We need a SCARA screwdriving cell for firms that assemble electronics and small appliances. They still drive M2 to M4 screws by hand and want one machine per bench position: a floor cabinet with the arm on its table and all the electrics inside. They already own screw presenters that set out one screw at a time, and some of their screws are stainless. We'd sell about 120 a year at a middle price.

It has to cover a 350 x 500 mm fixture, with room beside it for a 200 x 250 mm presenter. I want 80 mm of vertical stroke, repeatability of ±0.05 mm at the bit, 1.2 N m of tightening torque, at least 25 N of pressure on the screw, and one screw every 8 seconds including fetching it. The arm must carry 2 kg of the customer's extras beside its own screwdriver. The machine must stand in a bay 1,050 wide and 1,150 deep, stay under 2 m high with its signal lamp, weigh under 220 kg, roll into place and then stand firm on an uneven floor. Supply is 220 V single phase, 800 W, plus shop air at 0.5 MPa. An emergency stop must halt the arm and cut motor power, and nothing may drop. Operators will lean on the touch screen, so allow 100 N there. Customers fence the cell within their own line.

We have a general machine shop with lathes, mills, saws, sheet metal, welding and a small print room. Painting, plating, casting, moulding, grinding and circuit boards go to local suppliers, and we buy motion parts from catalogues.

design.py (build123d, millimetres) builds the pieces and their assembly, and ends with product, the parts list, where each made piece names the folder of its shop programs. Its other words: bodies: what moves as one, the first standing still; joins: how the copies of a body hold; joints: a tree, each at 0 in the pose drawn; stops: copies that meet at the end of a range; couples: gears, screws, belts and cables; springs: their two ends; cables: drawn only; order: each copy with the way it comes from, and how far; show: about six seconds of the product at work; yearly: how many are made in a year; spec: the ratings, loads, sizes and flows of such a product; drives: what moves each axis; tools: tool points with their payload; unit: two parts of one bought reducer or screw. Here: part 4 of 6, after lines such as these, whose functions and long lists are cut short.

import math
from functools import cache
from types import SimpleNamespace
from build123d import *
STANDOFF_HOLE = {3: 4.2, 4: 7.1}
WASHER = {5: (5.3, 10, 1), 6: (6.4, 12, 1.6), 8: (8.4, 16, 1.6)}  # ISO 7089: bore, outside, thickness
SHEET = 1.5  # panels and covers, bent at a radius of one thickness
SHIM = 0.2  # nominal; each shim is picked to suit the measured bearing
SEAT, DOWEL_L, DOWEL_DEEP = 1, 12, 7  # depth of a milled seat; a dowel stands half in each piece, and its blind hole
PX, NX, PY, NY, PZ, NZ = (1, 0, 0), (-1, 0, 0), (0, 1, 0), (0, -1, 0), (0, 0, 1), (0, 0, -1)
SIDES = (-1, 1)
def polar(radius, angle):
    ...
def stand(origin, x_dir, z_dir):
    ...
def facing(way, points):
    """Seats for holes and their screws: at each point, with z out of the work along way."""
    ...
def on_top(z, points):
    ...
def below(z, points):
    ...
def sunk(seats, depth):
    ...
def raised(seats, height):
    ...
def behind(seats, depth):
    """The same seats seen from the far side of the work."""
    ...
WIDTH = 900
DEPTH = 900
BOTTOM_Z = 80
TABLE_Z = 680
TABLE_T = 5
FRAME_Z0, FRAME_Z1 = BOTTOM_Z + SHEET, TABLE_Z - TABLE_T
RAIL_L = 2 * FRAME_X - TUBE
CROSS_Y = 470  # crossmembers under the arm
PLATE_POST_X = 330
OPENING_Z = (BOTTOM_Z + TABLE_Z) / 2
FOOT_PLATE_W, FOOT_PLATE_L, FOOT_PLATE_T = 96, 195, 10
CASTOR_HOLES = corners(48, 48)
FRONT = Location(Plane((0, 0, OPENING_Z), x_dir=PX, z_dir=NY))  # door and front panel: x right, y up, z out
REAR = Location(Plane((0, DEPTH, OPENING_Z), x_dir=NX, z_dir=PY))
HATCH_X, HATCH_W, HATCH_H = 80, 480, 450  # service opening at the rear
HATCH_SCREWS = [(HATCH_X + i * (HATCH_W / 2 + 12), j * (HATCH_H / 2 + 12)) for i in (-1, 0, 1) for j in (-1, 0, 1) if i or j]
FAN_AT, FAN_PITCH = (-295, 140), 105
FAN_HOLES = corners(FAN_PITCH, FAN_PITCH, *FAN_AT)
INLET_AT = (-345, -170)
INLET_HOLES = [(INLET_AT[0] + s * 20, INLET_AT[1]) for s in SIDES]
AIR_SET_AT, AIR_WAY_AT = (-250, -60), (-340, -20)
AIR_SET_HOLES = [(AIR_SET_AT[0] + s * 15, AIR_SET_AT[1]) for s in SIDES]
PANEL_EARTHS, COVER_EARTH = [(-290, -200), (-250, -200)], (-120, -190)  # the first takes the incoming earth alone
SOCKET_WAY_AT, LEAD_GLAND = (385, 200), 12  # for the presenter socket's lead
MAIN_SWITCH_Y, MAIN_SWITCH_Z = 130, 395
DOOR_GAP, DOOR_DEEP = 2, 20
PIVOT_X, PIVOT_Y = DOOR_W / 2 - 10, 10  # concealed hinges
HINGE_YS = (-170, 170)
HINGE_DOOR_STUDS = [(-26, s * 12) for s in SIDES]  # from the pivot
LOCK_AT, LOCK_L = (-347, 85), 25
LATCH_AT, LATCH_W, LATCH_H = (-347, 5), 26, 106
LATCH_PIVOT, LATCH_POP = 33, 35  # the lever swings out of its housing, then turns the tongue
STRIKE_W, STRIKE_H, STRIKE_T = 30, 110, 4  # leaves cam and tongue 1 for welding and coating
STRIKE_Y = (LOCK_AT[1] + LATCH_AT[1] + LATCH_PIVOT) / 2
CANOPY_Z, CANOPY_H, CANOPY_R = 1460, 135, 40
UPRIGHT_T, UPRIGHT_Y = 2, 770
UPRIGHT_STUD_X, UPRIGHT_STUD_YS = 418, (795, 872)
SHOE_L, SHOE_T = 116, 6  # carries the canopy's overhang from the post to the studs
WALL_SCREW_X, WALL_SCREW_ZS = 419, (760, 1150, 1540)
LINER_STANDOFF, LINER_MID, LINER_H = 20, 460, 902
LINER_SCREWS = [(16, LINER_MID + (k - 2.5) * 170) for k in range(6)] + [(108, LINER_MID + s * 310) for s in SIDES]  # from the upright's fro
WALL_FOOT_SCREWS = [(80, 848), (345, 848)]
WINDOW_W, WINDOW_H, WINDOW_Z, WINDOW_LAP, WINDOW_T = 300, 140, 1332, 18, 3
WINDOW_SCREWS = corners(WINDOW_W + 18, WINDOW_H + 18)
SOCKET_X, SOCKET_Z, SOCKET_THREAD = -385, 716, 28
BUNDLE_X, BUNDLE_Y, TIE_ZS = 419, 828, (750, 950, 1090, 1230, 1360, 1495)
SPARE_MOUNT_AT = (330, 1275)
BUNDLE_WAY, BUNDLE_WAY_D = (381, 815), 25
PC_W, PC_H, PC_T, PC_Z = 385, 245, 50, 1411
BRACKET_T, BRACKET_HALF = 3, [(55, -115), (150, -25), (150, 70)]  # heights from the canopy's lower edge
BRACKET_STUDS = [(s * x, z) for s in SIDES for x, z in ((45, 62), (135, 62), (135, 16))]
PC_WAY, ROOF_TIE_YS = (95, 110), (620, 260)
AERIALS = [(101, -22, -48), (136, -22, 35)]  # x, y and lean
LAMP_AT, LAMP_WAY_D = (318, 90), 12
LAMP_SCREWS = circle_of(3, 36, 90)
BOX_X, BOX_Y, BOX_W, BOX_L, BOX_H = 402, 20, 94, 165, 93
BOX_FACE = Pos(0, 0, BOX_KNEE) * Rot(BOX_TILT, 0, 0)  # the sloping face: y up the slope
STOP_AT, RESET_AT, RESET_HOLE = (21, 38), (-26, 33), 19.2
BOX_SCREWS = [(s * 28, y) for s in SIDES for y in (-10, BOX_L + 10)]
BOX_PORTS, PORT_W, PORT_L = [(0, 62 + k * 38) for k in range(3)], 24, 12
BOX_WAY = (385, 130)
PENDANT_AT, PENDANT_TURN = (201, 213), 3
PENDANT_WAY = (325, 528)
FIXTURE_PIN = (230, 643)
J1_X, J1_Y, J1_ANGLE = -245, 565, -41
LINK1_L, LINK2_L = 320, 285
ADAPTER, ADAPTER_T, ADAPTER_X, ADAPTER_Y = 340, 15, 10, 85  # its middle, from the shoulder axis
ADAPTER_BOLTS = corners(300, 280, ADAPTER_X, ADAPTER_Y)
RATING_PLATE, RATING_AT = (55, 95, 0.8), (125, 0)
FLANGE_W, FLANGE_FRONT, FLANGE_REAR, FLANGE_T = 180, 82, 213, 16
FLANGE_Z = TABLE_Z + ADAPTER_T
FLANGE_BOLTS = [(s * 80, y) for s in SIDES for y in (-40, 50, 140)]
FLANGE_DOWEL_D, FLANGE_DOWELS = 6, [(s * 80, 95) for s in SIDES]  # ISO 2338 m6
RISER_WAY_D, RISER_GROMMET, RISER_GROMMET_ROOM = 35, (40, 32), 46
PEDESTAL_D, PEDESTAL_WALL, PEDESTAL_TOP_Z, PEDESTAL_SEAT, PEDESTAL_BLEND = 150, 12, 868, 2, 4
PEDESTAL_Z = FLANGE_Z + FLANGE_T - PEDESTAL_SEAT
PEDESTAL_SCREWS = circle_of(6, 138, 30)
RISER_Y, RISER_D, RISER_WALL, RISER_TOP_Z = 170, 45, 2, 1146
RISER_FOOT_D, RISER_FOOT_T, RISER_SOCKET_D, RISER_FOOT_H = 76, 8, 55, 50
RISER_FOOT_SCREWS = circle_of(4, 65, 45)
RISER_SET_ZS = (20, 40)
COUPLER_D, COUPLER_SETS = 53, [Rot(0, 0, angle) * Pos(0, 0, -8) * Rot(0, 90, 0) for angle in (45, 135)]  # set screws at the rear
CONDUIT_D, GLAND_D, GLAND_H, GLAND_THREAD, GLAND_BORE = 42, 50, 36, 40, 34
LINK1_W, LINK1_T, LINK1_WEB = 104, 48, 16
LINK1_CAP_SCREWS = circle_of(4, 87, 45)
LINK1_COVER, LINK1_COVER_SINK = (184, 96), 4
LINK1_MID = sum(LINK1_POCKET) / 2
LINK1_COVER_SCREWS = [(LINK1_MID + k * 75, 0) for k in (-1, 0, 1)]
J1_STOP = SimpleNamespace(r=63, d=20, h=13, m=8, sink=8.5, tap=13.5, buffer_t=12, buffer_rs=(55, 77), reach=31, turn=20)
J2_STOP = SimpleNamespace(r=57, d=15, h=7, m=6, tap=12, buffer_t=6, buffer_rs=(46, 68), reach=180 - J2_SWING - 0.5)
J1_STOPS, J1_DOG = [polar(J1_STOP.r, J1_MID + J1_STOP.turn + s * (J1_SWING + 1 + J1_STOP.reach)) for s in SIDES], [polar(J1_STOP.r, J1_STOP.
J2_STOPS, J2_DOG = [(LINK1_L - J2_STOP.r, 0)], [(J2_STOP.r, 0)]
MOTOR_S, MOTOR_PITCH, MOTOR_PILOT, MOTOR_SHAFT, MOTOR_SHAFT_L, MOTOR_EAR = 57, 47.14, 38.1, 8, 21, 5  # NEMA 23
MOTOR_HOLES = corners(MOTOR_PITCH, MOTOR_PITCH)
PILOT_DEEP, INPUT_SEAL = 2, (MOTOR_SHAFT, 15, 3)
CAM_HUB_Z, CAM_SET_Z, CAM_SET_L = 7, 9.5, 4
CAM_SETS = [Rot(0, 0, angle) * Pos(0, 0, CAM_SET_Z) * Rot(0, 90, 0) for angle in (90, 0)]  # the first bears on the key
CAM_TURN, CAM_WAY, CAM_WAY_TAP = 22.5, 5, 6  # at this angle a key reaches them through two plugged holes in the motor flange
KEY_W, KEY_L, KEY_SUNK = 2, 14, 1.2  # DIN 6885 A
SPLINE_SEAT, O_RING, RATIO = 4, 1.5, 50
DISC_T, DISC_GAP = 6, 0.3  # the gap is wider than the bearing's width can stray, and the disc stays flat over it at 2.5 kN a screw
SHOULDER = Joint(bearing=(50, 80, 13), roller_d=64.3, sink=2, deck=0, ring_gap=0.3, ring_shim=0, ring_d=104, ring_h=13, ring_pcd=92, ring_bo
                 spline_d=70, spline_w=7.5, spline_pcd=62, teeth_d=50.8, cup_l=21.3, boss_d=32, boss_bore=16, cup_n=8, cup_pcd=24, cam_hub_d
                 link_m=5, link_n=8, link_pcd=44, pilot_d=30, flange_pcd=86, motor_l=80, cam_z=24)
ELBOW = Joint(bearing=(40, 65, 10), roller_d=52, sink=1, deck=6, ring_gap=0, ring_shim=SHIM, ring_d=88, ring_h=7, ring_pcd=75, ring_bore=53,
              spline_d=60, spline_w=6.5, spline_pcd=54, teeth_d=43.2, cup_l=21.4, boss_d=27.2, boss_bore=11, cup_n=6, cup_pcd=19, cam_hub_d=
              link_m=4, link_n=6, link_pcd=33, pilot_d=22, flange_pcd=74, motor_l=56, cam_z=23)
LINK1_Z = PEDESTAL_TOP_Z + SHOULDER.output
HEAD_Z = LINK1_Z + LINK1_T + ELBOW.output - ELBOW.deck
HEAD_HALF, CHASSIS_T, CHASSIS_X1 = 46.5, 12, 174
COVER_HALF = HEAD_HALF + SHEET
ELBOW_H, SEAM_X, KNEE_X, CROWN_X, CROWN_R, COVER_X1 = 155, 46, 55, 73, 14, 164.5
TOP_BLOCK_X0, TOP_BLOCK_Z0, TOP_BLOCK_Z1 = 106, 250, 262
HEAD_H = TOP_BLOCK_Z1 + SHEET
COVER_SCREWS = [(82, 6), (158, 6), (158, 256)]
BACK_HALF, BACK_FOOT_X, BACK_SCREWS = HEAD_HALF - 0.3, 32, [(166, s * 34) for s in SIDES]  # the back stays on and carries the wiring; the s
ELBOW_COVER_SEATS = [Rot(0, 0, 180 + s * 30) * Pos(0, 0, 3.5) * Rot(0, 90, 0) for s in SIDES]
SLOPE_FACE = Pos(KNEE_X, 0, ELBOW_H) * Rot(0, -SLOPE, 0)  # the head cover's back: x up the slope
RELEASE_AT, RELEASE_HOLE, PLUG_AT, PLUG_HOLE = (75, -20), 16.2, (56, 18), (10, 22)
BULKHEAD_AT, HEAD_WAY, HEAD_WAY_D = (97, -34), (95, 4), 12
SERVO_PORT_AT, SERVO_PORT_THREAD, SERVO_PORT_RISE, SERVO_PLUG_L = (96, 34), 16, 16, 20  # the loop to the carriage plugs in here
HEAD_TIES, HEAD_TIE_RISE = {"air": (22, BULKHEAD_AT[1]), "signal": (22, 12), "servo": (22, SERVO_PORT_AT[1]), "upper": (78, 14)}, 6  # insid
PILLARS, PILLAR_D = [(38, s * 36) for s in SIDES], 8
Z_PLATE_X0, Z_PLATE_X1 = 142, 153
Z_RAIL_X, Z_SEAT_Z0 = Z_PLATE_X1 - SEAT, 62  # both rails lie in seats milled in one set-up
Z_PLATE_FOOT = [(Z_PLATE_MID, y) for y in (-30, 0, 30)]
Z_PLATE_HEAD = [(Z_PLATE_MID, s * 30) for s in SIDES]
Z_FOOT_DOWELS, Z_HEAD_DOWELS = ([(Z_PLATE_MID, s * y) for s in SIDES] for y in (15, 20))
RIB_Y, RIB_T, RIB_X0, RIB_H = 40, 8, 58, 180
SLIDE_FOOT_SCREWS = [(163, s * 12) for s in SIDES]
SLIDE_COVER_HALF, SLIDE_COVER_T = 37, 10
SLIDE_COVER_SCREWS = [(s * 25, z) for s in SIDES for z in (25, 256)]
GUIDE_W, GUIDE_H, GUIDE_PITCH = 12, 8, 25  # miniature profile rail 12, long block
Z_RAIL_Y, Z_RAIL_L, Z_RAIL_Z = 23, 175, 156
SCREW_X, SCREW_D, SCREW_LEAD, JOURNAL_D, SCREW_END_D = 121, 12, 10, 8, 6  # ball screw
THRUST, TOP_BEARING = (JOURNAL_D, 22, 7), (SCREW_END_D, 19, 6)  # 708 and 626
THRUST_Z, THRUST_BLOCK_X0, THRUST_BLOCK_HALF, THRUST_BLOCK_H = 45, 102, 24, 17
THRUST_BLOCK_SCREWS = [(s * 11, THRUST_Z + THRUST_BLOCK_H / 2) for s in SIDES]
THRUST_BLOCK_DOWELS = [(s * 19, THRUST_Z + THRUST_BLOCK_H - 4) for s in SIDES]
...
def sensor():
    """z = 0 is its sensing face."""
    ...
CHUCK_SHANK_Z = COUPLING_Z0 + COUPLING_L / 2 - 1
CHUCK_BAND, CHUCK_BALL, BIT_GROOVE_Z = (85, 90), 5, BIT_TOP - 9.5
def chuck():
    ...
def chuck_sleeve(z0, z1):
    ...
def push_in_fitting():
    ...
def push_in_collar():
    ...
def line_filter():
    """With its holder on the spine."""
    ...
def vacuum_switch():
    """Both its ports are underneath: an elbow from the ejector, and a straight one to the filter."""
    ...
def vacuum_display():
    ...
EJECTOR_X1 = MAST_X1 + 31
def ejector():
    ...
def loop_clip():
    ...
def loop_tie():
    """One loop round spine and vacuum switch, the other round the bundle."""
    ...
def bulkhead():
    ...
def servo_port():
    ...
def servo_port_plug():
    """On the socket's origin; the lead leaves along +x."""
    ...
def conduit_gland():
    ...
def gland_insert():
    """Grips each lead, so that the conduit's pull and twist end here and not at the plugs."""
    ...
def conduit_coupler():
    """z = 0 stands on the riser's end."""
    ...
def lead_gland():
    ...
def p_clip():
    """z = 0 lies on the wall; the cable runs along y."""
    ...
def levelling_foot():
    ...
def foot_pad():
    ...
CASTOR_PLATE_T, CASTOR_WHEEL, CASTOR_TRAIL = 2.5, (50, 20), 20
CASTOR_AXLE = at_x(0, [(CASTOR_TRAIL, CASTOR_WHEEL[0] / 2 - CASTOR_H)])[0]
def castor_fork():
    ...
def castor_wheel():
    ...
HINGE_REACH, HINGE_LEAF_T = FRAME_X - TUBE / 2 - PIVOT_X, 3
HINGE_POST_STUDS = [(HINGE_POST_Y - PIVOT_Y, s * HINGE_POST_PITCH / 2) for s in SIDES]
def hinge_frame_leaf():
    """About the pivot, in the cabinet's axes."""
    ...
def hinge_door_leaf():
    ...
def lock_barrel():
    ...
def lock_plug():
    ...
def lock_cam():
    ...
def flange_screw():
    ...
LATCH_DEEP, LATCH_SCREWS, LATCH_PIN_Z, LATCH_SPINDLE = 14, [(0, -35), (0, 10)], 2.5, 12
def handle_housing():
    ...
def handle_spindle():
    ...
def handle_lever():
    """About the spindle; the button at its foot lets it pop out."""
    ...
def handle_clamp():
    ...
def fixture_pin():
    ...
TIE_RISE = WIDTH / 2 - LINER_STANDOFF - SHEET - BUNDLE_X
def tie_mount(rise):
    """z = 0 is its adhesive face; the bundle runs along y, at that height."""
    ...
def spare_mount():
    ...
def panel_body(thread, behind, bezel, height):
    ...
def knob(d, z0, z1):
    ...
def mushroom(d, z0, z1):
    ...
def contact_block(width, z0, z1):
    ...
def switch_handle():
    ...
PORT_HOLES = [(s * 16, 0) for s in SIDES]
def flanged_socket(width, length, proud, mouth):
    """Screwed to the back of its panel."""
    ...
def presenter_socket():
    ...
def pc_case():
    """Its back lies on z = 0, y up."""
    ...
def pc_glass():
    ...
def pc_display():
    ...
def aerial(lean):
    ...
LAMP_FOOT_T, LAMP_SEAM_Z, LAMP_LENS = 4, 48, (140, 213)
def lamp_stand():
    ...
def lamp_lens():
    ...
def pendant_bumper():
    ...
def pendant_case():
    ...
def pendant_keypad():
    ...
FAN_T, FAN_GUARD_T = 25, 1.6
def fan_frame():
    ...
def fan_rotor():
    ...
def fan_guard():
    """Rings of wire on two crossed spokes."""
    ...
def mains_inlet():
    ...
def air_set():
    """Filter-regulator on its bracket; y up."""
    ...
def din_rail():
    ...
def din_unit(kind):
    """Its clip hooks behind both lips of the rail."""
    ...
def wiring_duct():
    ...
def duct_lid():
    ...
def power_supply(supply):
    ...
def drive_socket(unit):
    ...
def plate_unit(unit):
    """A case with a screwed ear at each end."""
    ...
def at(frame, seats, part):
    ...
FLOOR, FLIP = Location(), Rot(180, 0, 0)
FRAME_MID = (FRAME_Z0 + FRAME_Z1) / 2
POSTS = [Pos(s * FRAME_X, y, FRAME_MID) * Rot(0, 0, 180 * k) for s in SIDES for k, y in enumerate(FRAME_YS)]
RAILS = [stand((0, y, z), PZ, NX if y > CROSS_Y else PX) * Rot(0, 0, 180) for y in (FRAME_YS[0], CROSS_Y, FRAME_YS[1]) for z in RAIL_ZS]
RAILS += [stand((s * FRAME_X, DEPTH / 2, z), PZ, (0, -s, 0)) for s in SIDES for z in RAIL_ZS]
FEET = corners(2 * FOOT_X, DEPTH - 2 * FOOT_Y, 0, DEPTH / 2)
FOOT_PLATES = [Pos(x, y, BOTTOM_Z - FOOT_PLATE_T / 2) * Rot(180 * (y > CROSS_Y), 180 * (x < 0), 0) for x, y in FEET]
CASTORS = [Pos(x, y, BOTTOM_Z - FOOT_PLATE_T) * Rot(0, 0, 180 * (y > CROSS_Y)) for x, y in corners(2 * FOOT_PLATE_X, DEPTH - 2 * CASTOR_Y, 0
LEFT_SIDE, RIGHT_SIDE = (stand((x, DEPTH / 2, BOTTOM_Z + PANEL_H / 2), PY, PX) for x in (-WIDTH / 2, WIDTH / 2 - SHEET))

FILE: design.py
MAIN_SWITCH = stand((WIDTH / 2, MAIN_SWITCH_Y, MAIN_SWITCH_Z), PY, PX)
HINGES = [Pos(PIVOT_X, PIVOT_Y, OPENING_Z + z) for z in HINGE_YS]
HINGE_STUDS = [hinge * seat for hinge in HINGES for seat in at_x(HINGE_REACH, HINGE_POST_STUDS, NX)]
DOOR_STUDS = [hinge * seat for hinge in HINGES for seat in at_y(SHEET - PIVOT_Y, HINGE_DOOR_STUDS)]
DOOR_EARTH = FRONT * below(-SHEET, [DOOR_EARTH_AT])[0]
EARTH_STUDS = [PLATE * Pos(*EARTH_AT, -PLATE_T)] + [REAR * seat for seat in below(0, PANEL_EARTHS) + below(SHEET, [COVER_EARTH])]
EARTH_TAGS = [seat * Pos(0, 0, t) for seat, t in zip(EARTH_STUDS, (PLATE_T, SHEET, SHEET, SHEET))]  # the coat is masked off under each tag
PENDANT_CLIP = PLATE * Pos(*PENDANT_CLIP_AT, -PLATE_T) * FLIP
LOCK, HANDLE = FRONT * Pos(*LOCK_AT), FRONT * Pos(*LATCH_AT)
LATCH = HANDLE * Pos(0, LATCH_PIVOT)
DRIVE_PLUGS = [PLATE * Pos(*place) * drive_socket(unit) for unit in (STEPPER_DRIVE, SERVO_DRIVE) for place in unit.places]  # shoulder, elbow, Z and spindle
FAN = REAR * Pos(*FAN_AT, -SHEET) * FLIP
UPRIGHTS = [stand((s * WIDTH / 2, UPRIGHT_Y, TABLE_Z), PY, PX) for s in SIDES]
LINER_SEATS = facing(PX, [(-WIDTH / 2, UPRIGHT_Y + y, TABLE_Z + z) for y, z in LINER_SCREWS]) + facing(NX, [(WIDTH / 2, UPRIGHT_Y + y, TABLE_Z + z) for y, z in LINER_SCREWS])
UPRIGHT_STUDS = on_top(TABLE_Z, [(s * UPRIGHT_STUD_X, y) for s in SIDES for y in UPRIGHT_STUD_YS])
WALL = stand((0, DEPTH, TABLE_Z), PX, NY)
WALL_SEATS = at_y(DEPTH, [(s * WALL_SCREW_X, z) for s in SIDES for z in WALL_SCREW_ZS])
WINDOW, SOCKET = WALL * Pos(0, WINDOW_Z - TABLE_Z, SHEET), WALL * Pos(SOCKET_X, SOCKET_Z - TABLE_Z, SHEET)
CANOPY = Pos(0, 0, CANOPY_Z)
LAMP = CANOPY * Pos(*LAMP_AT, CANOPY_H)
ROOF_TIES = [CANOPY * Pos(LAMP_AT[0], y, CANOPY_H - SHEET) * FLIP for y in ROOF_TIE_YS]
PC = stand((0, -BRACKET_T, PC_Z), PX, NY)
BOX = Pos(BOX_X, BOX_Y, TABLE_Z)
STOP, RESET = BOX * BOX_FACE * Pos(*STOP_AT), BOX * BOX_FACE * Pos(*RESET_AT)
PORTS = [BOX * Pos(x, y, BOX_H) for x, y in BOX_PORTS]
PENDANT = Pos(*PENDANT_AT, TABLE_Z) * Rot(0, 0, PENDANT_TURN)
BOARD = PLATE * Pos(*BOARD_AT, BOARD_STANDOFF - PLATE_T)

ADAPTER_AT, BASE = Pos(J1_X, J1_Y, TABLE_Z), Pos(J1_X, J1_Y, FLANGE_Z)
RISER = BASE * Pos(0, RISER_Y, FLANGE_T)
COUPLER = Pos(J1_X, J1_Y + RISER_Y, RISER_TOP_Z)
LINK1 = Pos(J1_X, J1_Y, LINK1_Z) * Rot(0, 0, J1_ANGLE)
LINK1_CAPS = [LINK1 * seat * Pos(0, 0, LINK1_T) for j, seat in HUB_SEATS]
J2_X, J2_Y = shifted([polar(LINK1_L, J1_ANGLE)], J1_X, J1_Y)[0]
HEAD = Pos(J2_X, J2_Y, HEAD_Z)
J1_CASE, J2_CASE = Pos(J1_X, J1_Y, PEDESTAL_TOP_Z), HEAD * Pos(0, 0, ELBOW.deck) * FLIP
J1_HUB, J2_HUB = (LINK1 * seat * Pos(0, 0, -j.output) for j, seat in HUB_SEATS)
J1_MOTOR, J2_MOTOR = J1_CASE * Pos(0, 0, SHOULDER.motor_z), J2_CASE * Pos(0, 0, ELBOW.motor_z)
J1_ROTOR, J2_ROTOR = (motor * Rot(0, 0, CAM_TURN) for motor in (J1_MOTOR, J2_MOTOR))
CAM_SCREWS = [seat * Pos(0, 0, MOTOR_SHAFT / 2 + proud + CAM_SET_L) for seat, proud in zip(CAM_SETS, (KEY_W - KEY_SUNK, 0))]
INPUT_SEAL_AT = Pos(0, 0, PILOT_DEEP + INPUT_SEAL[2]) * FLIP
J1_ENCODER, J2_ENCODER = J1_MOTOR * Pos(0, 0, -SHOULDER.motor_l), J2_MOTOR * Pos(0, 0, -ELBOW.motor_l) * Rot(0, 0, 90)
SCREW = HEAD * Pos(SCREW_X, 0, 0)
Z_MOTOR = HEAD * Pos(Z_MOTOR_X, 0, THRUST_Z) * Rot(0, 180, 0)
Z_ENCODER = Z_MOTOR * Pos(0, 0, -Z_MOTOR_L - BRAKE_L) * Rot(0, 0, -90)  # both sockets in the head look toward the near side plate
MOTOR_PULLEY, SCREW_PULLEY = (HEAD * Pos(x, 0, PULLEY_Z) * Rot(0, 180, 0) for x in (Z_MOTOR_X, SCREW_X))
BACK = HEAD * SLOPE_FACE
RELEASE, HEAD_SOCKET = BACK * Pos(*RELEASE_AT), BACK * Pos(*PLUG_AT) * Rot(0, 0, 90)
TOOL = HEAD * Pos(LINK2_L, 0, 0)
GEARHEAD = TOOL * Pos(0, 0, SHELF_Z1) * Rot(0, 180, 0)
SERVO, SERVO_PORT = GEARHEAD * Pos(0, 0, -GEARHEAD_L), HEAD * Pos(*SERVO_PORT_AT, HEAD_H)
NOZZLE = TOOL * Pos(0, 0, NOZZLE_ARM_ZS[0])
NOZZLE_PORT = NOZZLE * at_x(-NOZZLE_FLAT, [(0, NOZZLE_PORT_Z)], NX)[0]


def dowels(seats, d):
    """Pins that stand half on each side of the seats' faces."""
    return at(HEAD, sunk(seats, DOWEL_L / 2), pin(d, DOWEL_L))


def pulley_screw(inside):
    return at_y(inside / 2 - SHAFT_FLAT + 4, [(0, PULLEY_HUB / 2)])[0] * set_screw(3, 4)


if __name__ == "__main__":
    assembly = Compound(children=[
        Pos(0, DEPTH / 2, BOTTOM_Z) * make_floor_pan(),  # Floor pan
        *at(FLOOR, POSTS, make_frame_post()),  # Frame post
        *at(FLOOR, RAILS, make_frame_rail()),  # Frame rail
        *at(FLOOR, [Pos(s * PLATE_POST_X, CROSS_Y, FRAME_MID) for s in SIDES], make_plate_post()),  # Plate post
        Pos(J1_X, J1_Y, FRAME_Z1) * make_arm_bed(),  # Arm bed
        stand((-RAIL_L / 2, DOOR_DEEP + STRIKE_T, OPENING_Z + STRIKE_Y), PX, NY) * make_door_strike(),  # Door strike
        FRONT * make_front_panel(),  # Front panel
        REAR * make_rear_panel(),  # Rear panel
        LEFT_SIDE * make_left_panel(),  # Left panel
        RIGHT_SIDE * make_right_panel(),  # Right panel
        Pos(0, 0, TABLE_Z) * make_table_top(),  # Table top
        *at(FLOOR, FOOT_PLATES, make_foot_plate()),  # Foot plate
        *at(FLOOR, on_top(0, FEET), levelling_foot()),  # Levelling foot
        *at(FLOOR, on_top(0, FEET), foot_pad()),  # Foot pad
        *at(FLOOR, below(BOTTOM_Z - FOOT_PLATE_T, FEET), nut(16, NUT[16][0], 8)),  # Foot nut
        *at(FLOOR, CASTORS, castor_fork()),  # Castor fork
        *at(FLOOR, [castor * CASTOR_AXLE for castor in CASTORS], castor_wheel()),  # Castor wheel
        *at(FLOOR, [castor * seat for castor in CASTORS for seat in below(-CASTOR_PLATE_T, CASTOR_HOLES)], button_screw(6, 10)),  # Castor screw
        *at(REAR, below(-SHEET, HATCH_SCREWS), clinch_nut(5)),  # Hatch nut
        REAR * Pos(HATCH_X, 0) * make_rear_cover(),  # Rear cover
        *at(REAR, on_top(SHEET, HATCH_SCREWS), button_screw(5, 10)),  # Hatch screw
        FAN * fan_frame(),  # Fan frame
        FAN * fan_rotor(),  # Fan rotor
        FAN * Pos(0, 0, FAN_T) * fan_guard(),  # Fan guard
        *at(REAR, on_top(0, FAN_HOLES), button_screw(4, 35)),  # Fan screw
        *at(REAR, below(-SHEET - FAN_T - FAN_GUARD_T, FAN_HOLES), nut(4)),  # Fan nut
        REAR * Pos(*INLET_AT) * mains_inlet(),  # Mains inlet
        *at(REAR, on_top(3, INLET_HOLES), button_screw(3, 10)),  # Inlet screw
        *at(REAR, below(-SHEET, INLET_HOLES), nut(3)),  # Inlet nut
        REAR * Pos(*AIR_SET_AT) * air_set(),  # Filter regulator
        *at(REAR, on_top(2, AIR_SET_HOLES), button_screw(4, 10)),  # Regulator screw
        *at(REAR, below(-SHEET, AIR_SET_HOLES), nut(4)),  # Regulator nut
        REAR * Pos(*AIR_WAY_AT) * grommet(12, 8, SHEET),  # Air grommet
        REAR * Pos(*SOCKET_WAY_AT) * lead_gland(),  # Presenter gland
        REAR * Pos(*SOCKET_WAY_AT, -SHEET) * FLIP * nut(LEAD_GLAND, 17, 5),  # Presenter gland nut
        MAIN_SWITCH * panel_body(22, 14, 46, 6),  # Main switch
        MAIN_SWITCH * switch_handle(),  # Main switch handle
        MAIN_SWITCH * Pos(0, 0, -SHEET) * FLIP * ring(22, 29, 6),  # Main switch nut
        MAIN_SWITCH * contact_block(40, -50, -14),  # Main switch contacts

        *at(FLOOR, HINGE_STUDS, stud(5, 10, 1)),  # Hinge stud
        *at(FLOOR, HINGES, hinge_frame_leaf()),  # Hinge frame leaf
        *at(FLOOR, raised(HINGE_STUDS, HINGE_LEAF_T), nut(5)),  # Hinge nut
        *at(FLOOR, HINGES, hinge_door_leaf()),  # Hinge door leaf
        FRONT * make_door(),  # Door
        *at(FLOOR, DOOR_STUDS + [DOOR_EARTH], stud(5, 10, 1)),  # Door stud
        *at(FLOOR, raised(DOOR_STUDS, HINGE_LEAF_T) + raised([DOOR_EARTH], 2), nut(5)),  # Door nut
        DOOR_EARTH * Pos(0, 0, 1) * ring(*WASHER[5]),  # Door earth tag
        LOCK * lock_barrel(),  # Lock barrel
        LOCK * Pos(0, 0, -SHEET) * FLIP * nut(19, 22, 3),  # Lock nut
        LOCK * lock_plug(),  # Lock plug
        LOCK * lock_cam(),  # Lock cam
        LOCK * below(-LOCK_L - 2, [(0, 0)])[0] * flange_screw(),  # Lock cam screw
        HANDLE * handle_housing(),  # Handle housing
        LATCH * handle_spindle(),  # Handle spindle
        LATCH * handle_lever(),  # Handle lever
        LATCH * lock_cam(),  # Handle tongue
        LATCH * below(-LOCK_L - 2, [(0, 0)])[0] * flange_screw(),  # Handle tongue screw
        HANDLE * handle_clamp(),  # Handle clamp
        *at(HANDLE, below(-LATCH_DEEP - 2, LATCH_SCREWS), button_screw(4, 8)),  # Handle screw

        *at(PLATE, on_top(-PLATE_T, PLATE_STUDS), stud(6, 16, 1)),  # Plate stud
        PLATE * make_electrical_plate(),  # Electrical plate
        *at(PLATE, on_top(0, PLATE_STUDS), ring(*WASHER[6])),  # Plate washer
        *at(PLATE, on_top(WASHER[6][2], PLATE_STUDS), nut(6)),  # Plate nut
        *at(FLOOR, EARTH_STUDS, stud(5, 10)),  # Earth stud
        *at(FLOOR, EARTH_TAGS, ring(*WASHER[5])),  # Earth tag
        *at(FLOOR, raised(EARTH_TAGS, WASHER[5][2]), nut(5)),  # Earth nut
        *at(PLATE, below(-PLATE_T, PLATE_NUTS), clinch_nut(4)),  # Plate clinch nut
        PENDANT_CLIP * p_clip(),  # Pendant clip
        PENDANT_CLIP * Pos(0, 0, 1) * Rot(0, 0, 30) * nut(3),  # Pendant clip nut
        PLATE * Pos(*PENDANT_CLIP_AT) * button_screw(3, 6),  # Pendant clip screw
        PLATE * Pos(DIN_X, DIN_Y) * din_rail(),  # Mounting rail
        PLATE * Pos(0, DUCT_Y) * wiring_duct(),  # Wiring duct
        PLATE * Pos(0, DUCT_Y) * duct_lid(),  # Wiring duct lid
        *at(PLATE, on_top(1, DIN_SCREWS) + on_top(1.5, DUCT_SCREWS) + on_top(2, UNIT_SCREWS), button_screw(4, 6)),  # Plate screw
        PLATE * Pos(DIN_UNITS["breaker"][0], DIN_Y) * din_unit("breaker"),  # Circuit breaker
        *at(PLATE, [Pos(x, DIN_Y) for x in CONTACTOR_XS], din_unit("contactor")),  # Contactor
        PLATE * Pos(DIN_UNITS["relay"][0], DIN_Y) * din_unit("relay"),  # Safety relay
        PLATE * Pos(DIN_UNITS["terminals"][0], DIN_Y) * din_unit("terminals"),  # Terminal blocks
        PLATE * Pos(DIN_UNITS["controller"][0], DIN_Y) * din_unit("controller"),  # Motion controller
        PLATE * Pos(*MOTOR_SUPPLY.at) * power_supply(MOTOR_SUPPLY),  # Motor supply
        *at(PLATE, below(-PLATE_T, shifted(MOTOR_SUPPLY.holes, *MOTOR_SUPPLY.at)), button_screw(4, 6)),  # Motor supply screw
        PLATE * Pos(*LOGIC_SUPPLY.at) * power_supply(LOGIC_SUPPLY),  # Logic supply
        *at(PLATE, below(-PLATE_T, shifted(LOGIC_SUPPLY.holes, *LOGIC_SUPPLY.at)), button_screw(3, 6)),  # Logic supply screw
        *at(PLATE, on_top(0, MAINS_FILTER.places), plate_unit(MAINS_FILTER)),  # Mains filter
        *at(PLATE, on_top(0, DUMP_VALVE.places), plate_unit(DUMP_VALVE)),  # Dump valve
        *at(PLATE, on_top(0, STEPPER_DRIVE.places), plate_unit(STEPPER_DRIVE)),  # Stepper drive
        *at(PLATE, on_top(0, SERVO_DRIVE.places), plate_unit(SERVO_DRIVE)),  # Servo drive
        *at(FLOOR, DRIVE_PLUGS, motor_plug(False)),  # Drive plug
        *at(PLATE, on_top(0, BRAKE_CHOPPER.places), plate_unit(BRAKE_CHOPPER)),  # Brake chopper
        *at(BOARD, on_top(-BOARD_STANDOFF, BOARD_HOLES), ring(3, STANDOFF_HOLE[3], BOARD_STANDOFF)),  # Board standoff
        BOARD * make_io_board(),  # IO board
        *at(BOARD, on_top(BOARD_T, BOARD_HOLES), button_screw(3, 6)),  # Board screw

        *at(FLOOR, UPRIGHT_STUDS, stud(8, 16, 1)),  # Upright stud
        UPRIGHTS[0] * make_left_upright(),  # Left upright
        UPRIGHTS[1] * make_right_upright(),  # Right upright
        *at(FLOOR, [stand((s * UPRIGHT_STUD_X, sum(UPRIGHT_STUD_YS) / 2, TABLE_Z + UPRIGHT_T), (s, 0, 0), PZ) for s in SIDES], make_upright_shoe()),  # Upright shoe
        *at(FLOOR, raised(UPRIGHT_STUDS, UPRIGHT_T + SHOE_T), nut(8)),  # Upright nut
        *at(FLOOR, LINER_SEATS, ring(4, STANDOFF_HOLE[4], LINER_STANDOFF)),  # Liner standoff
        *at(FLOOR, [UPRIGHTS[0] * Pos(0, LINER_MID, LINER_STANDOFF), UPRIGHTS[1] * Pos(0, LINER_MID, -LINER_STANDOFF) * FLIP], make_upright_liner()),  # Upright liner
        *at(FLOOR, raised(LINER_SEATS, LINER_STANDOFF + SHEET), button_screw(4, 8)),  # Liner screw
        *at(FLOOR, [stand((WIDTH / 2 - LINER_STANDOFF - SHEET, BUNDLE_Y, z), NY, NX) for z in TIE_ZS] + ROOF_TIES, tie_mount(TIE_RISE)),  # Cable tie
        *at(FLOOR, behind(WALL_SEATS, SHEET + UPRIGHT_T), clinch_nut(5)),  # Wall nut
        WALL * make_rear_wall(),  # Rear wall
        *at(FLOOR, WALL_SEATS, button_screw(5, 10)),  # Wall screw
        *at(FLOOR, on_top(TABLE_Z + SHEET, WALL_FOOT_SCREWS), button_screw(5, 8)),  # Wall foot screw
        *at(WINDOW, below(-SHEET, WINDOW_SCREWS), clinch_nut(4)),  # Window nut
        WINDOW * make_window(),  # Window
        *at(WINDOW, on_top(WINDOW_T, WINDOW_SCREWS), button_screw(4, 8)),  # Window screw
        *at(FLOOR, at_y(DEPTH - SHEET, [SPARE_MOUNT_AT], NY), spare_mount()),  # Tie mount
        SOCKET * presenter_socket(),  # Presenter socket
        SOCKET * Pos(0, 0, -SHEET) * FLIP * nut(SOCKET_THREAD, 34, 5),  # Presenter socket nut
        CANOPY * make_canopy_roof(),  # Canopy roof
        *at(CANOPY, at_y(-BRACKET_T, BRACKET_STUDS), stud(5, 12)),  # Bracket stud
        *at(CANOPY, at_y(SHEET, BRACKET_STUDS), nut(5)),  # Bracket nut
        *at(LAMP, below(-SHEET, LAMP_SCREWS), clinch_nut(4)),  # Lamp nut
        LAMP * grommet(LAMP_WAY_D, 8, SHEET),  # Lamp grommet
        LAMP * lamp_stand(),  # Lamp stand
        LAMP * lamp_lens(),  # Lamp lens
        *at(LAMP, on_top(LAMP_FOOT_T, LAMP_SCREWS), cap_screw(4, 10)),  # Lamp screw
        stand((0, 0, CANOPY_Z), PX, NY) * make_pc_bracket(),  # PC bracket
        PC * pc_case(),  # Panel PC
        PC * pc_glass(),  # Panel PC glass
        PC * pc_display(),  # Panel PC display

        *at(CANOPY, at_y(0, VESA_HOLES), button_screw(4, 10)),  # PC screw
        Pos(*AERIALS[0][:2], PC_Z + PC_H / 2) * aerial(AERIALS[0][2]),  # Left aerial
        Pos(*AERIALS[1][:2], PC_Z + PC_H / 2) * aerial(AERIALS[1][2]),  # Right aerial

        *at(FLOOR, on_top(TABLE_Z, [BUNDLE_WAY, BOX_WAY, PENDANT_WAY]), grommet(BUNDLE_WAY_D, 19, TABLE_T)),  # Table grommet
        ADAPTER_AT * Pos(0, RISER_Y) * grommet(*RISER_GROMMET, TABLE_T),  # Riser grommet
        Pos(*FIXTURE_PIN, TABLE_Z) * fixture_pin(),  # Fixture pin
        BOX * make_button_box(),  # Button box
        *at(BOX, [stand((x, 0, 0), PY, PX) for x in (-BOX_W / 2, BOX_W / 2 - SHEET)], make_button_box_side()),  # Button box side
        *at(BOX, on_top(SHEET, BOX_SCREWS), button_screw(4, 6)),  # Button box screw
        STOP * panel_body(22, 14, 29.5, 11),  # Emergency stop
        STOP * mushroom(40, 11, 39),  # Emergency stop head
        STOP * Pos(0, 0, -SHEET) * FLIP * ring(22, 29, 6),  # Emergency stop nut
        STOP * contact_block(30, -47, -14),  # Emergency stop contacts
        RESET * panel_body(19, 30, 22, 2),  # Reset button
        RESET * knob(15, 2, 4.5),  # Reset button cap
        RESET * Pos(0, 0, -SHEET) * FLIP * nut(19, 22, 3),  # Reset button nut
        *at(FLOOR, PORTS, flanged_socket(PORT_W - 1, PORT_L - 1, 0, (13, 6))),  # USB socket
        *at(FLOOR, [port * seat for port in PORTS for seat in on_top(0, PORT_HOLES)], button_screw(3, 6)),  # USB socket screw
        PENDANT * pendant_bumper(),  # Pendant bumper
        PENDANT * pendant_case(),  # Pendant case
        PENDANT * pendant_keypad(),  # Pendant keypad

        ADAPTER_AT * make_adapter_plate(),  # Adapter plate
        *at(ADAPTER_AT, on_top(ADAPTER_T - 8.5, ADAPTER_BOLTS), cap_screw(8, 20)),  # Adapter bolt
        BASE * Pos(*RATING_AT) * make_rating_plate(),  # Rating plate
        *at(BASE, on_top(-12, FLANGE_DOWELS), pin(FLANGE_DOWEL_D, 24)),  # Flange dowel
        BASE * make_base_flange(),  # Base flange
        *at(BASE, on_top(FLANGE_T, FLANGE_BOLTS), ring(*WASHER[8])),  # Flange washer
        *at(BASE, on_top(FLANGE_T + WASHER[8][2], FLANGE_BOLTS), cap_screw(8, 30)),  # Flange bolt
        Pos(J1_X, J1_Y, PEDESTAL_Z) * make_pedestal(),  # Pedestal
        *at(BASE, below(6, PEDESTAL_SCREWS), cap_screw(5, 20)),  # Pedestal screw
        RISER * make_riser_foot(),  # Riser foot
        *at(RISER, on_top(RISER_FOOT_T, RISER_FOOT_SCREWS), cap_screw(5, 20)),  # Riser foot screw
        RISER * make_riser(),  # Riser
        *at(RISER, at_x(RISER_D / 2 + 5, [(0, z) for z in RISER_SET_ZS]), set_screw(5, 5)),  # Riser set screw
        COUPLER * conduit_coupler(),  # Conduit coupler
        *at(COUPLER, raised(COUPLER_SETS, RISER_D / 2 + 4), set_screw(4, 4)),  # Coupler set screw

        J1_CASE * make_shoulder_housing(),  # Shoulder housing
        *at(J1_CASE, on_top(-5.5, PEDESTAL_SCREWS), cap_screw(5, 25)),  # Shoulder housing screw
        J1_CASE * Pos(0, 0, SHOULDER.bearing_z) * roller_ring(SHOULDER, True),  # Shoulder bearing outer ring
        J1_HUB * Pos(0, 0, SHOULDER.bearing_z) * roller_ring(SHOULDER, False),  # Shoulder bearing inner ring
        J1_CASE * make_shoulder_ring(),  # Shoulder clamp ring
        *at(J1_CASE, on_top(SHOULDER.output - 1, SHOULDER.ring_screws), flat_screw(4, 20)),  # Shoulder ring screw
        J1_CASE * Pos(0, 0, SHOULDER.seal_z) * lip_seal(SHOULDER.seal),  # Shoulder output seal
        J1_HUB * make_shoulder_hub(),  # Shoulder hub
        *at(J1_HUB, on_top(SHOULDER.output - 6, SHOULDER.dowel), pin(4, 12)),  # Shoulder dowel
        J1_HUB * Pos(0, 0, SHOULDER.bearing_z - DISC_T) * make_shoulder_disc(),  # Shoulder clamp disc
        *at(J1_HUB, below(SHOULDER.bearing_z - DISC_T, SHOULDER.disc_screws), flat_screw(3, 12)),  # Shoulder disc screw
        J1_HUB * Pos(0, 0, SHOULDER.spline_z) * flexspline(SHOULDER),  # Shoulder flexspline
        *at(J1_HUB, below(SHOULDER.cup_z - SHOULDER.boss_t, SHOULDER.cup_screws), cap_screw(5, 12)),  # Shoulder flexspline screw
        J1_CASE * Pos(0, 0, SHOULDER.spline_z) * circular_spline(SHOULDER),  # Shoulder circular spline
        *at(J1_CASE, below(SHOULDER.spline_z - SHOULDER.spline_w, SHOULDER.spline_screws), cap_screw(3, 14)),  # Shoulder spline screw
        J1_CASE * Pos(0, 0, SHOULDER.end_z + 0.4 * O_RING) * o_ring(SHOULDER),  # Shoulder O-ring
        J1_MOTOR * make_shoulder_motor_flange(),  # Shoulder motor flange
        *at(J1_MOTOR, below(0, SHOULDER.flange_screws), cap_screw(4, 30)),  # Shoulder flange screw
        J1_MOTOR * INPUT_SEAL_AT * lip_seal(INPUT_SEAL),  # Shoulder input seal
        J1_MOTOR * joint_motor(SHOULDER),  # Shoulder motor
        J1_ENCODER * encoder(),  # Shoulder encoder
        J1_ENCODER * ENCODER_SOCKET * motor_plug(True),  # Shoulder plug
        *at(J1_MOTOR, below(-MOTOR_EAR, MOTOR_HOLES), cap_screw(4, 12)),  # Shoulder motor screw
        J1_ROTOR * joint_motor_shaft(SHOULDER),  # Shoulder motor shaft
        J1_ROTOR * parallel_key(),  # Shoulder key
        J1_ROTOR * wave_generator(SHOULDER),  # Shoulder wave generator
        *at(J1_ROTOR, CAM_SCREWS, set_screw(3, CAM_SET_L)),  # Shoulder cam screw
        *at(J1_MOTOR, sunk(SHOULDER.cam_ways, CAM_WAY_TAP - 5), set_screw(CAM_WAY, 5)),  # Shoulder flange plug
        *at(J1_CASE, on_top(0, J1_STOPS), make_stop_sleeve()),  # Stop sleeve
        *at(J1_CASE, on_top(J1_STOP.h - J1_STOP.sink, J1_STOPS), cap_screw(J1_STOP.m, 16)),  # Shoulder stop screw

        LINK1 * make_first_link(),  # First link
        *at(J1_HUB, on_top(SHOULDER.output + LINK1_WEB, SHOULDER.link_screws), cap_screw(5, 25)),  # Shoulder link screw
        *at(J2_HUB, on_top(ELBOW.output + LINK1_WEB, ELBOW.link_screws), cap_screw(4, 25)),  # Elbow link screw
        *at(FLOOR, LINK1_CAPS, make_link_cap()),  # Link cap
        *at(FLOOR, [cap * seat for cap in LINK1_CAPS for seat in on_top(0, LINK1_CAP_SCREWS)], flat_screw(3, 8)),  # Link cap screw
        LINK1 * Pos(LINK1_MID, 0, LINK1_COVER_SINK - SHEET) * make_link_cover(),  # Link cover
        *at(LINK1, below(LINK1_COVER_SINK - SHEET, LINK1_COVER_SCREWS), button_screw(3, 8)),  # Link cover screw
        *at(LINK1, below(0, J1_DOG), make_stop_sleeve()),  # Dog sleeve
        *at(LINK1, below(J1_STOP.sink - J1_STOP.h, J1_DOG), cap_screw(J1_STOP.m, 16)),  # Shoulder dog screw
        LINK1 * Rot(0, 0, J1_STOP.turn) * FLIP * make_shoulder_buffer(),  # Shoulder buffer
        *at(LINK1, on_top(LINK1_T, J2_STOPS), make_elbow_sleeve()),  # Elbow stop sleeve
        *at(LINK1, on_top(LINK1_T + J2_STOP.h, J2_STOPS), flat_screw(J2_STOP.m, 16)),  # Elbow stop screw
        LINK1 * Pos(LINK1_L, 0, LINK1_T) * Rot(0, 0, 180) * make_elbow_buffer(),  # Elbow buffer

        J2_CASE * make_elbow_housing(),  # Elbow housing
        J2_CASE * Pos(0, 0, ELBOW.bearing_z) * roller_ring(ELBOW, True),  # Elbow bearing outer ring
        J2_HUB * Pos(0, 0, ELBOW.bearing_z) * roller_ring(ELBOW, False),  # Elbow bearing inner ring
        J2_CASE * make_elbow_ring(),  # Elbow clamp ring
        J2_CASE * Pos(0, 0, -ELBOW.sink) * ring(52, ELBOW.bearing[1] - 0.1, SHIM),  # Elbow ring shim
        *at(J2_CASE, on_top(ELBOW.output - 1, ELBOW.ring_screws), flat_screw(4, 20)),  # Elbow ring screw
        J2_CASE * Pos(0, 0, ELBOW.seal_z) * lip_seal(ELBOW.seal),  # Elbow output seal
        J2_HUB * make_elbow_hub(),  # Elbow hub
        *at(J2_HUB, on_top(ELBOW.output - 6, ELBOW.dowel), pin(4, 12)),  # Elbow dowel
        J2_HUB * Pos(0, 0, ELBOW.bearing_z - DISC_T) * make_elbow_disc(),  # Elbow clamp disc
        *at(J2_HUB, below(ELBOW.bearing_z - DISC_T, ELBOW.disc_screws), flat_screw(3, 12)),  # Elbow disc screw
        J2_HUB * Pos(0, 0, ELBOW.spline_z) * flexspline(ELBOW),  # Elbow flexspline
        *at(J2_HUB, below(ELBOW.cup_z - ELBOW.boss_t, ELBOW.cup_screws), cap_screw(5, 12)),  # Elbow flexspline screw
        J2_CASE * Pos(0, 0, ELBOW.spline_z) * circular_spline(ELBOW),  # Elbow circular spline
        *at(J2_CASE, below(ELBOW.spline_z - ELBOW.spline_w, ELBOW.spline_screws), cap_screw(3, 14)),  # Elbow spline screw
        J2_CASE * Pos(0, 0, ELBOW.end_z + 0.4 * O_RING) * o_ring(ELBOW),  # Elbow O-ring
        J2_MOTOR * make_elbow_motor_flange(),  # Elbow motor flange
        *at(J2_MOTOR, below(0, ELBOW.flange_screws), cap_screw(4, 30)),  # Elbow flange screw
        J2_MOTOR * INPUT_SEAL_AT * lip_seal(INPUT_SEAL),  # Elbow input seal
        J2_MOTOR * joint_motor(ELBOW),  # Elbow motor
        J2_ENCODER * encoder(),  # Elbow encoder
        J2_ENCODER * ENCODER_SOCKET * motor_plug(True),  # Elbow plug
        *at(J2_MOTOR, below(-MOTOR_EAR, MOTOR_HOLES), cap_screw(4, 12)),  # Elbow motor screw
        J2_ROTOR * joint_motor_shaft(ELBOW),  # Elbow motor shaft
        J2_ROTOR * parallel_key(),  # Elbow key
        J2_ROTOR * wave_generator(ELBOW),  # Elbow wave generator
        *at(J2_ROTOR, CAM_SCREWS, set_screw(3, CAM_SET_L)),  # Elbow cam screw
        *at(J2_MOTOR, sunk(ELBOW.cam_ways, CAM_WAY_TAP - 5), set_screw(CAM_WAY, 5)),  # Elbow flange plug

        HEAD * make_chassis(),  # Chassis
        HEAD * Pos(BELT_WINDOW_X, 0, BELT_COVER_SINK - SHEET) * make_belt_cover(),  # Belt cover
        *at(HEAD, below(BELT_COVER_SINK - SHEET, BELT_COVER_SCREWS), button_screw(3, 6)),  # Belt cover screw
        *at(HEAD, below(0, J2_DOG), make_elbow_sleeve()),  # Elbow dog sleeve
        *at(HEAD, below(-J2_STOP.h, J2_DOG), flat_screw(J2_STOP.m, 16)),  # Elbow dog screw
        *at(HEAD, at_x(Z_RAIL_X + 2, [Z_SENSOR]), sensor()),  # Head sensor
        *at(HEAD, at_x(Z_PLATE_X0, [Z_SENSOR], NX), nut(5, 8, 2.5)),  # Head sensor nut
        HEAD * make_z_plate(),  # Z plate
        *at(HEAD, below(6, Z_PLATE_FOOT), cap_screw(5, 16)),  # Z plate screw
        *dowels(on_top(CHASSIS_T, Z_FOOT_DOWELS) + at_x(Z_PLATE_X0, THRUST_BLOCK_DOWELS) + on_top(TOP_BLOCK_Z0, Z_HEAD_DOWELS), 4),  # Z plate dowel
        *at(HEAD, [Pos(0, s * RIB_Y) for s in SIDES], make_head_rib()),  # Head rib
        *at(HEAD, at_x(Z_PLATE_X1 - 5, RIB_BACK), cap_screw(4, 14)),  # Rib screw
        *at(HEAD, below(5, RIB_FOOT + SLIDE_FOOT_SCREWS + PILLARS), cap_screw(4, 16)),  # Chassis screw
        *at(HEAD, on_top(CHASSIS_T, PILLARS), make_pillar()),  # Pillar
        *at(HEAD, [stand((Z_RAIL_X, s * Z_RAIL_Y, Z_RAIL_Z), PZ, PX) for s in SIDES], guide_rail(Z_RAIL_L)),  # Z rail
        *at(HEAD, at_x(Z_RAIL_X + GUIDE_H - 4.5, Z_RAIL_SCREWS), cap_screw(3, 10)),  # Z rail screw
        HEAD * make_thrust_block(),  # Thrust block
        *at(HEAD, at_x(Z_PLATE_X1 - 6.5, THRUST_BLOCK_SCREWS), cap_screw(5, 12)),  # Thrust block screw
        *at(SCREW, [Pos(0, 0, THRUST_Z + k * THRUST[2]) for k in range(2)], ball_ring(THRUST, True)),  # Thrust bearing outer ring
        *at(SCREW, [Pos(0, 0, THRUST_Z + k * THRUST[2]) for k in range(2)], ball_ring(THRUST, False)),  # Thrust bearing inner ring
        SCREW * Pos(0, 0, SCREW_Z0) * ring(16, THRUST[1] - 0.1, SHIM),  # Thrust shim
        SCREW * ball_screw(),  # Ball screw
        SCREW * Pos(0, 0, THRUST_Z) * FLIP * nut(JOURNAL_D, 13, 4),  # Ball screw lock nut
        SCREW * Pos(0, 0, SCREW_Z1) * ball_ring(TOP_BEARING, True),  # Top bearing outer ring
        SCREW * Pos(0, 0, SCREW_Z1) * ball_ring(TOP_BEARING, False),  # Top bearing inner ring
        *at(SCREW, [Pos(0, 0, THRUST_Z + THRUST_BLOCK_H), Pos(0, 0, TOP_BLOCK_Z0 - BUFFER_H)], ring(SCREW_D + 2, BUFFER_D, BUFFER_H)),  # Buffer
        HEAD * Pos(0, 0, THRUST_Z) * make_motor_plate(),  # Motor plate
        *at(HEAD, below(THRUST_Z - MOTOR_PLATE_T, MOTOR_PLATE_SCREWS), cap_screw(3, 10)),  # Motor plate screw
        Z_MOTOR * z_motor(),  # Z motor
        Z_MOTOR * Pos(0, 0, -Z_MOTOR_L) * z_brake(),  # Z brake
        Z_ENCODER * encoder(),  # Z encoder
        Z_ENCODER * ENCODER_SOCKET * motor_plug(True),  # Z plug
        *at(Z_MOTOR, on_top(MOTOR_PLATE_T, Z_MOTOR_HOLES), cap_screw(3, 8)),  # Z motor screw
        Z_MOTOR * flatted_shaft(Z_MOTOR_SHAFT, 1 - Z_MOTOR_L, 24, 20),  # Z motor shaft
        MOTOR_PULLEY * pulley(Z_MOTOR_SHAFT),  # Motor pulley
        MOTOR_PULLEY * pulley_screw(Z_MOTOR_SHAFT),  # Motor pulley screw
        SCREW_PULLEY * pulley(SCREW_END_D),  # Screw pulley
        SCREW_PULLEY * pulley_screw(SCREW_END_D),  # Screw pulley screw
        MOTOR_PULLEY * Pos(-BELT_SPAN / 2, 0, PULLEY_HUB + PULLEY_RIM + PULLEY_FACE / 2) * belt(),  # Timing belt
        HEAD * make_top_block(),  # Top block
        *at(HEAD, on_top(TOP_BLOCK_Z1 - 5, Z_PLATE_HEAD), cap_screw(4, 16)),  # Top block screw
        HEAD * make_mast(),  # Mast
        *at(HEAD, below(TOP_BLOCK_Z0 + 5, MAST_SCREWS), cap_screw(4, 16)),  # Mast screw
        HEAD * ejector(),  # Vacuum ejector
        *at(HEAD, at_x(EJECTOR_X1 - 7, EJECTOR_SCREWS), cap_screw(3, 30)),  # Ejector screw
        HEAD * loop_clip(),  # Loop clip
        *at(HEAD, at_x(MAST_X1 + 2 * STRAP_T, LOOP_CLIP_SCREW), cap_screw(3, 8)),  # Loop clip screw
        HEAD * make_slide_foot(),  # Slide foot
        HEAD * make_slide_cover(),  # Slide cover
        *at(HEAD, at_x(CHASSIS_X1 + SLIDE_COVER_T - 5, SLIDE_COVER_SCREWS), cap_screw(4, 12)),  # Slide cover screw
        HEAD * make_elbow_cover(),  # Elbow cover
        HEAD * Pos(0, 0, ELBOW_H) * make_elbow_cap(),  # Elbow cap
        *at(HEAD, on_top(ELBOW_H, PILLARS), button_screw(4, 10)),  # Elbow cap screw
        *at(HEAD, raised(ELBOW_COVER_SEATS, COVER_HALF), button_screw(3, 6)),  # Elbow cover screw
        HEAD * Pos(0, 0, ELBOW_H) * conduit_gland(),  # Conduit gland
        HEAD * Pos(0, 0, ELBOW_H - SHEET) * FLIP * nut(GLAND_THREAD, 46, 5),  # Conduit gland nut
        HEAD * Pos(0, 0, ELBOW_H) * gland_insert(),  # Conduit gland insert
        HEAD * make_head_cover_back(),  # Head cover back
        *at(BACK, [Pos(*place, -SHEET) * Rot(180, 0, 90) for place in HEAD_TIES.values()], tie_mount(HEAD_TIE_RISE)),  # Head tie
        *at(HEAD, [stand((0, y, 0), PX, NY) for y in (-HEAD_HALF, COVER_HALF)], make_head_cover_side()),  # Head cover side
        *at(HEAD, both_sides(COVER_HALF, COVER_SCREWS) + on_top(HEAD_H, BACK_SCREWS), button_screw(3, 6)),  # Head cover screw
        HEAD * Pos(*HEAD_WAY, HEAD_H) * grommet(HEAD_WAY_D, 8, SHEET),  # Head grommet
        SERVO_PORT * Rot(0, 0, 30) * servo_port(),  # Loop socket
        SERVO_PORT * Pos(0, 0, -SHEET) * Rot(180, 0, 30) * nut(SERVO_PORT_THREAD, 19, 3),  # Loop socket nut
        SERVO_PORT * servo_port_plug(),  # Loop plug
        HEAD * Pos(*BULKHEAD_AT, HEAD_H) * bulkhead(),  # Air bulkhead
        HEAD * Pos(*BULKHEAD_AT, TOP_BLOCK_Z1) * FLIP * nut(12, 14, 4),  # Air bulkhead nut
        RELEASE * panel_body(16, 16, 19, 3),  # Brake release
        RELEASE * mushroom(26, 3, 15),  # Brake release head
        RELEASE * Pos(0, 0, -SHEET) * FLIP * nut(16, 19, 3),  # Brake release nut
        HEAD_SOCKET * flanged_socket(PLUG_HOLE[1] - 1, PLUG_HOLE[0] - 1, 12, (17, 4)),  # Head terminal block
        *at(HEAD_SOCKET, on_top(0, PORT_HOLES), button_screw(3, 6)),  # Head terminal screw

        SCREW * Pos(0, 0, NUT_Z) * ball_nut(),  # Ball nut
        HEAD * make_nut_housing(),  # Nut housing
        *at(SCREW, below(NUT_Z - NUT_FLANGE_T, NUT_HOLES), cap_screw(4, 16)),  # Ball nut screw
        *at(SCREW * Pos(0, 0, NUT_Z), NIPPLE_SEAT, grease_nipple()),  # Grease nipple
        *at(HEAD, [stand((Z_RAIL_X, s * Z_RAIL_Y, CARRIAGE_Z), PZ, PX) for s in SIDES], guide_block()),  # Z block
        HEAD * make_saddle(),  # Saddle
        *at(HEAD, at_x(SADDLE_X0 + SADDLE_T - 3, SADDLE_SCREWS), cap_screw(3, 8)),  # Saddle screw
        *at(HEAD, at_x(SADDLE_X0 + SADDLE_T - 4.5, NUT_ARM_SCREWS), cap_screw(4, 12)),  # Nut housing screw
        HEAD * make_carriage_plate(),  # Carriage plate
        *at(HEAD, at_x(CARRIAGE_X1 - 5, WING_SCREWS), cap_screw(4, 20)),  # Carriage screw
        *dowels(at_x(CARRIAGE_X0, WING_DOWELS) + at_x(CARRIAGE_X1, TOOL_PLATE_DOWELS), 5),  # Carriage dowel
        HEAD * make_spine(),  # Spine
        *at(HEAD, at_x(CARRIAGE_X1 - 5, SPINE_SCREWS), cap_screw(4, 10)),  # Spine screw
        HEAD * make_tool_plate(),  # Tool plate
        *at(HEAD, at_x(TOOL_PLATE_X1 - 5, TOOL_PLATE_SCREWS), cap_screw(4, 16)),  # Tool plate screw
        HEAD * stand((FLOAT_RAIL_X, 0, FLOAT_RAIL_Z), PZ, PX) * guide_rail(FLOAT_RAIL_L),  # Float rail
        *at(HEAD, at_x(FLOAT_RAIL_X + GUIDE_H - 4.5, FLOAT_RAIL_SCREWS), cap_screw(3, 10)),  # Float rail screw
        HEAD * Pos(0, 0, TOOL_PLATE_ZS[1]) * make_spring_seat(),  # Spring seat
        *at(HEAD, on_top(TOOL_PLATE_ZS[1] + SPRING_SEAT_T, SPRING_SEAT_SCREWS), cap_screw(3, 10)),  # Spring seat screw
        HEAD * vacuum_switch(),  # Vacuum switch
        HEAD * vacuum_display(),  # Vacuum switch display
        HEAD * loop_tie(),  # Loop tie
        *at(HEAD, at_x(SPINE_X0 + 4, SWITCH_SCREWS, NX), cap_screw(3, 10)),  # Vacuum switch screw
        HEAD * line_filter(),  # Vacuum filter
        *at(HEAD, at_x(CARRIAGE_X1 + 3, FILTER_SCREWS), cap_screw(3, 10)),  # Vacuum filter screw
        HEAD * make_nozzle_arm(),  # Nozzle arm

        *at(HEAD, at_x(SPINE_X0 + 5, NOZZLE_ARM_SCREWS, NX), cap_screw(4, 14)),  # Nozzle arm screw
        *dowels(at_x(CARRIAGE_X1, NOZZLE_ARM_DOWELS), 4),  # Nozzle arm dowel
        NOZZLE * make_nozzle_body(),  # Nozzle body
        NOZZLE * Pos(0, 0, BUSH_Z) * make_bit_bush(),  # Bit bush
        NOZZLE * Pos(0, 0, NOZZLE_EYE_T) * nut(NOZZLE_THREAD, *NOZZLE_NUT),  # Nozzle nut
        NOZZLE * Pos(0, 0, -NOZZLE_L) * make_nozzle_cap(),  # Nozzle cap
        NOZZLE_PORT * push_in_fitting(),  # Nozzle fitting
        NOZZLE_PORT * push_in_collar(),  # Nozzle fitting collar
        TOOL * Pos(0, 0, SLEEVE_Z) * make_suction_sleeve(),  # Suction sleeve
        TOOL * Pos(0, 0, SLEEVE_Z + SLEEVE_COLLAR) * make_sleeve_spring(),  # Sleeve spring

        HEAD * stand((FLOAT_RAIL_X, 0, FLOAT_BLOCK_Z), PZ, PX) * guide_block(),  # Float block
        HEAD * make_driver_slide(),  # Driver slide
        *at(HEAD, at_x(DRIVER_SLIDE_X1 - 6, DRIVER_SLIDE_SCREWS), cap_screw(3, 12)),  # Driver slide screw
        HEAD * Pos(FLOAT_X, 0, DRIVER_SLIDE_Z1) * shoulder_screw(),  # Float pin
        HEAD * Pos(FLOAT_X, 0, DRIVER_SLIDE_Z1) * ring(4.1, 6, FLOAT_SPRING.fitted - FLOAT),  # Float stop
        HEAD * Pos(FLOAT_X, 0, DRIVER_SLIDE_Z1) * make_float_spring(),  # Float spring
        HEAD * make_driver_shelf(),  # Driver shelf
        *at(HEAD, at_x(DRIVER_SLIDE_X0 + SEAT + 5, SHELF_SCREWS, NX), cap_screw(4, 20)),  # Driver shelf screw
        GEARHEAD * gearhead(),  # Gearhead
        SERVO * servo_motor(),  # Servo motor
        SERVO * SERVO_SOCKET * motor_plug(True),  # Servo plug
        *at(TOOL, below(SHELF_Z0 + 6, GEARHEAD_HOLES), cap_screw(3, 16)),  # Gearhead screw
        HEAD * stand((0, -SHELF_HALF - SHEET, 0), PX, NY) * make_driver_cover(),  # Driver cover
        HEAD * stand((0, SHELF_HALF + SHEET, 0), PX, NY) * make_driver_cover_back(),  # Driver cover back
        *at(HEAD, both_sides(SHELF_HALF + SHEET, HOOD_SCREWS + [HOOD_SPACER]), button_screw(3, 6)),  # Driver cover screw
        *at(HEAD, at_y(0, [HOOD_SPACER]), hood_spacer()),  # Driver cover spacer
        HEAD * Pos(*HOOD_WAY, HOOD_Z1) * grommet(HOOD_WAY_D, 6, SHEET),  # Driver grommet
        GEARHEAD * flatted_shaft(SPINDLE_D, -19, SHELF_Z1 - CHUCK_SHANK_Z - 2, 12),  # Spindle shaft
        TOOL * Pos(0, 0, COUPLING_Z0) * make_coupling(),  # Coupling
        *at(TOOL, at_y(SPINDLE_D / 2 - SHAFT_FLAT + 8, [(0, COUPLING_Z0 + z) for z in COUPLING_SET_ZS]), set_screw(4, 8)),  # Coupling set screw
        TOOL * chuck(),  # Chuck
        TOOL * chuck_sleeve(CHUCK_ZS[0], CHUCK_BAND[0]),  # Chuck sleeve
        TOOL * chuck_sleeve(CHUCK_BAND[1], CHUCK_ZS[1]),  # Chuck collar
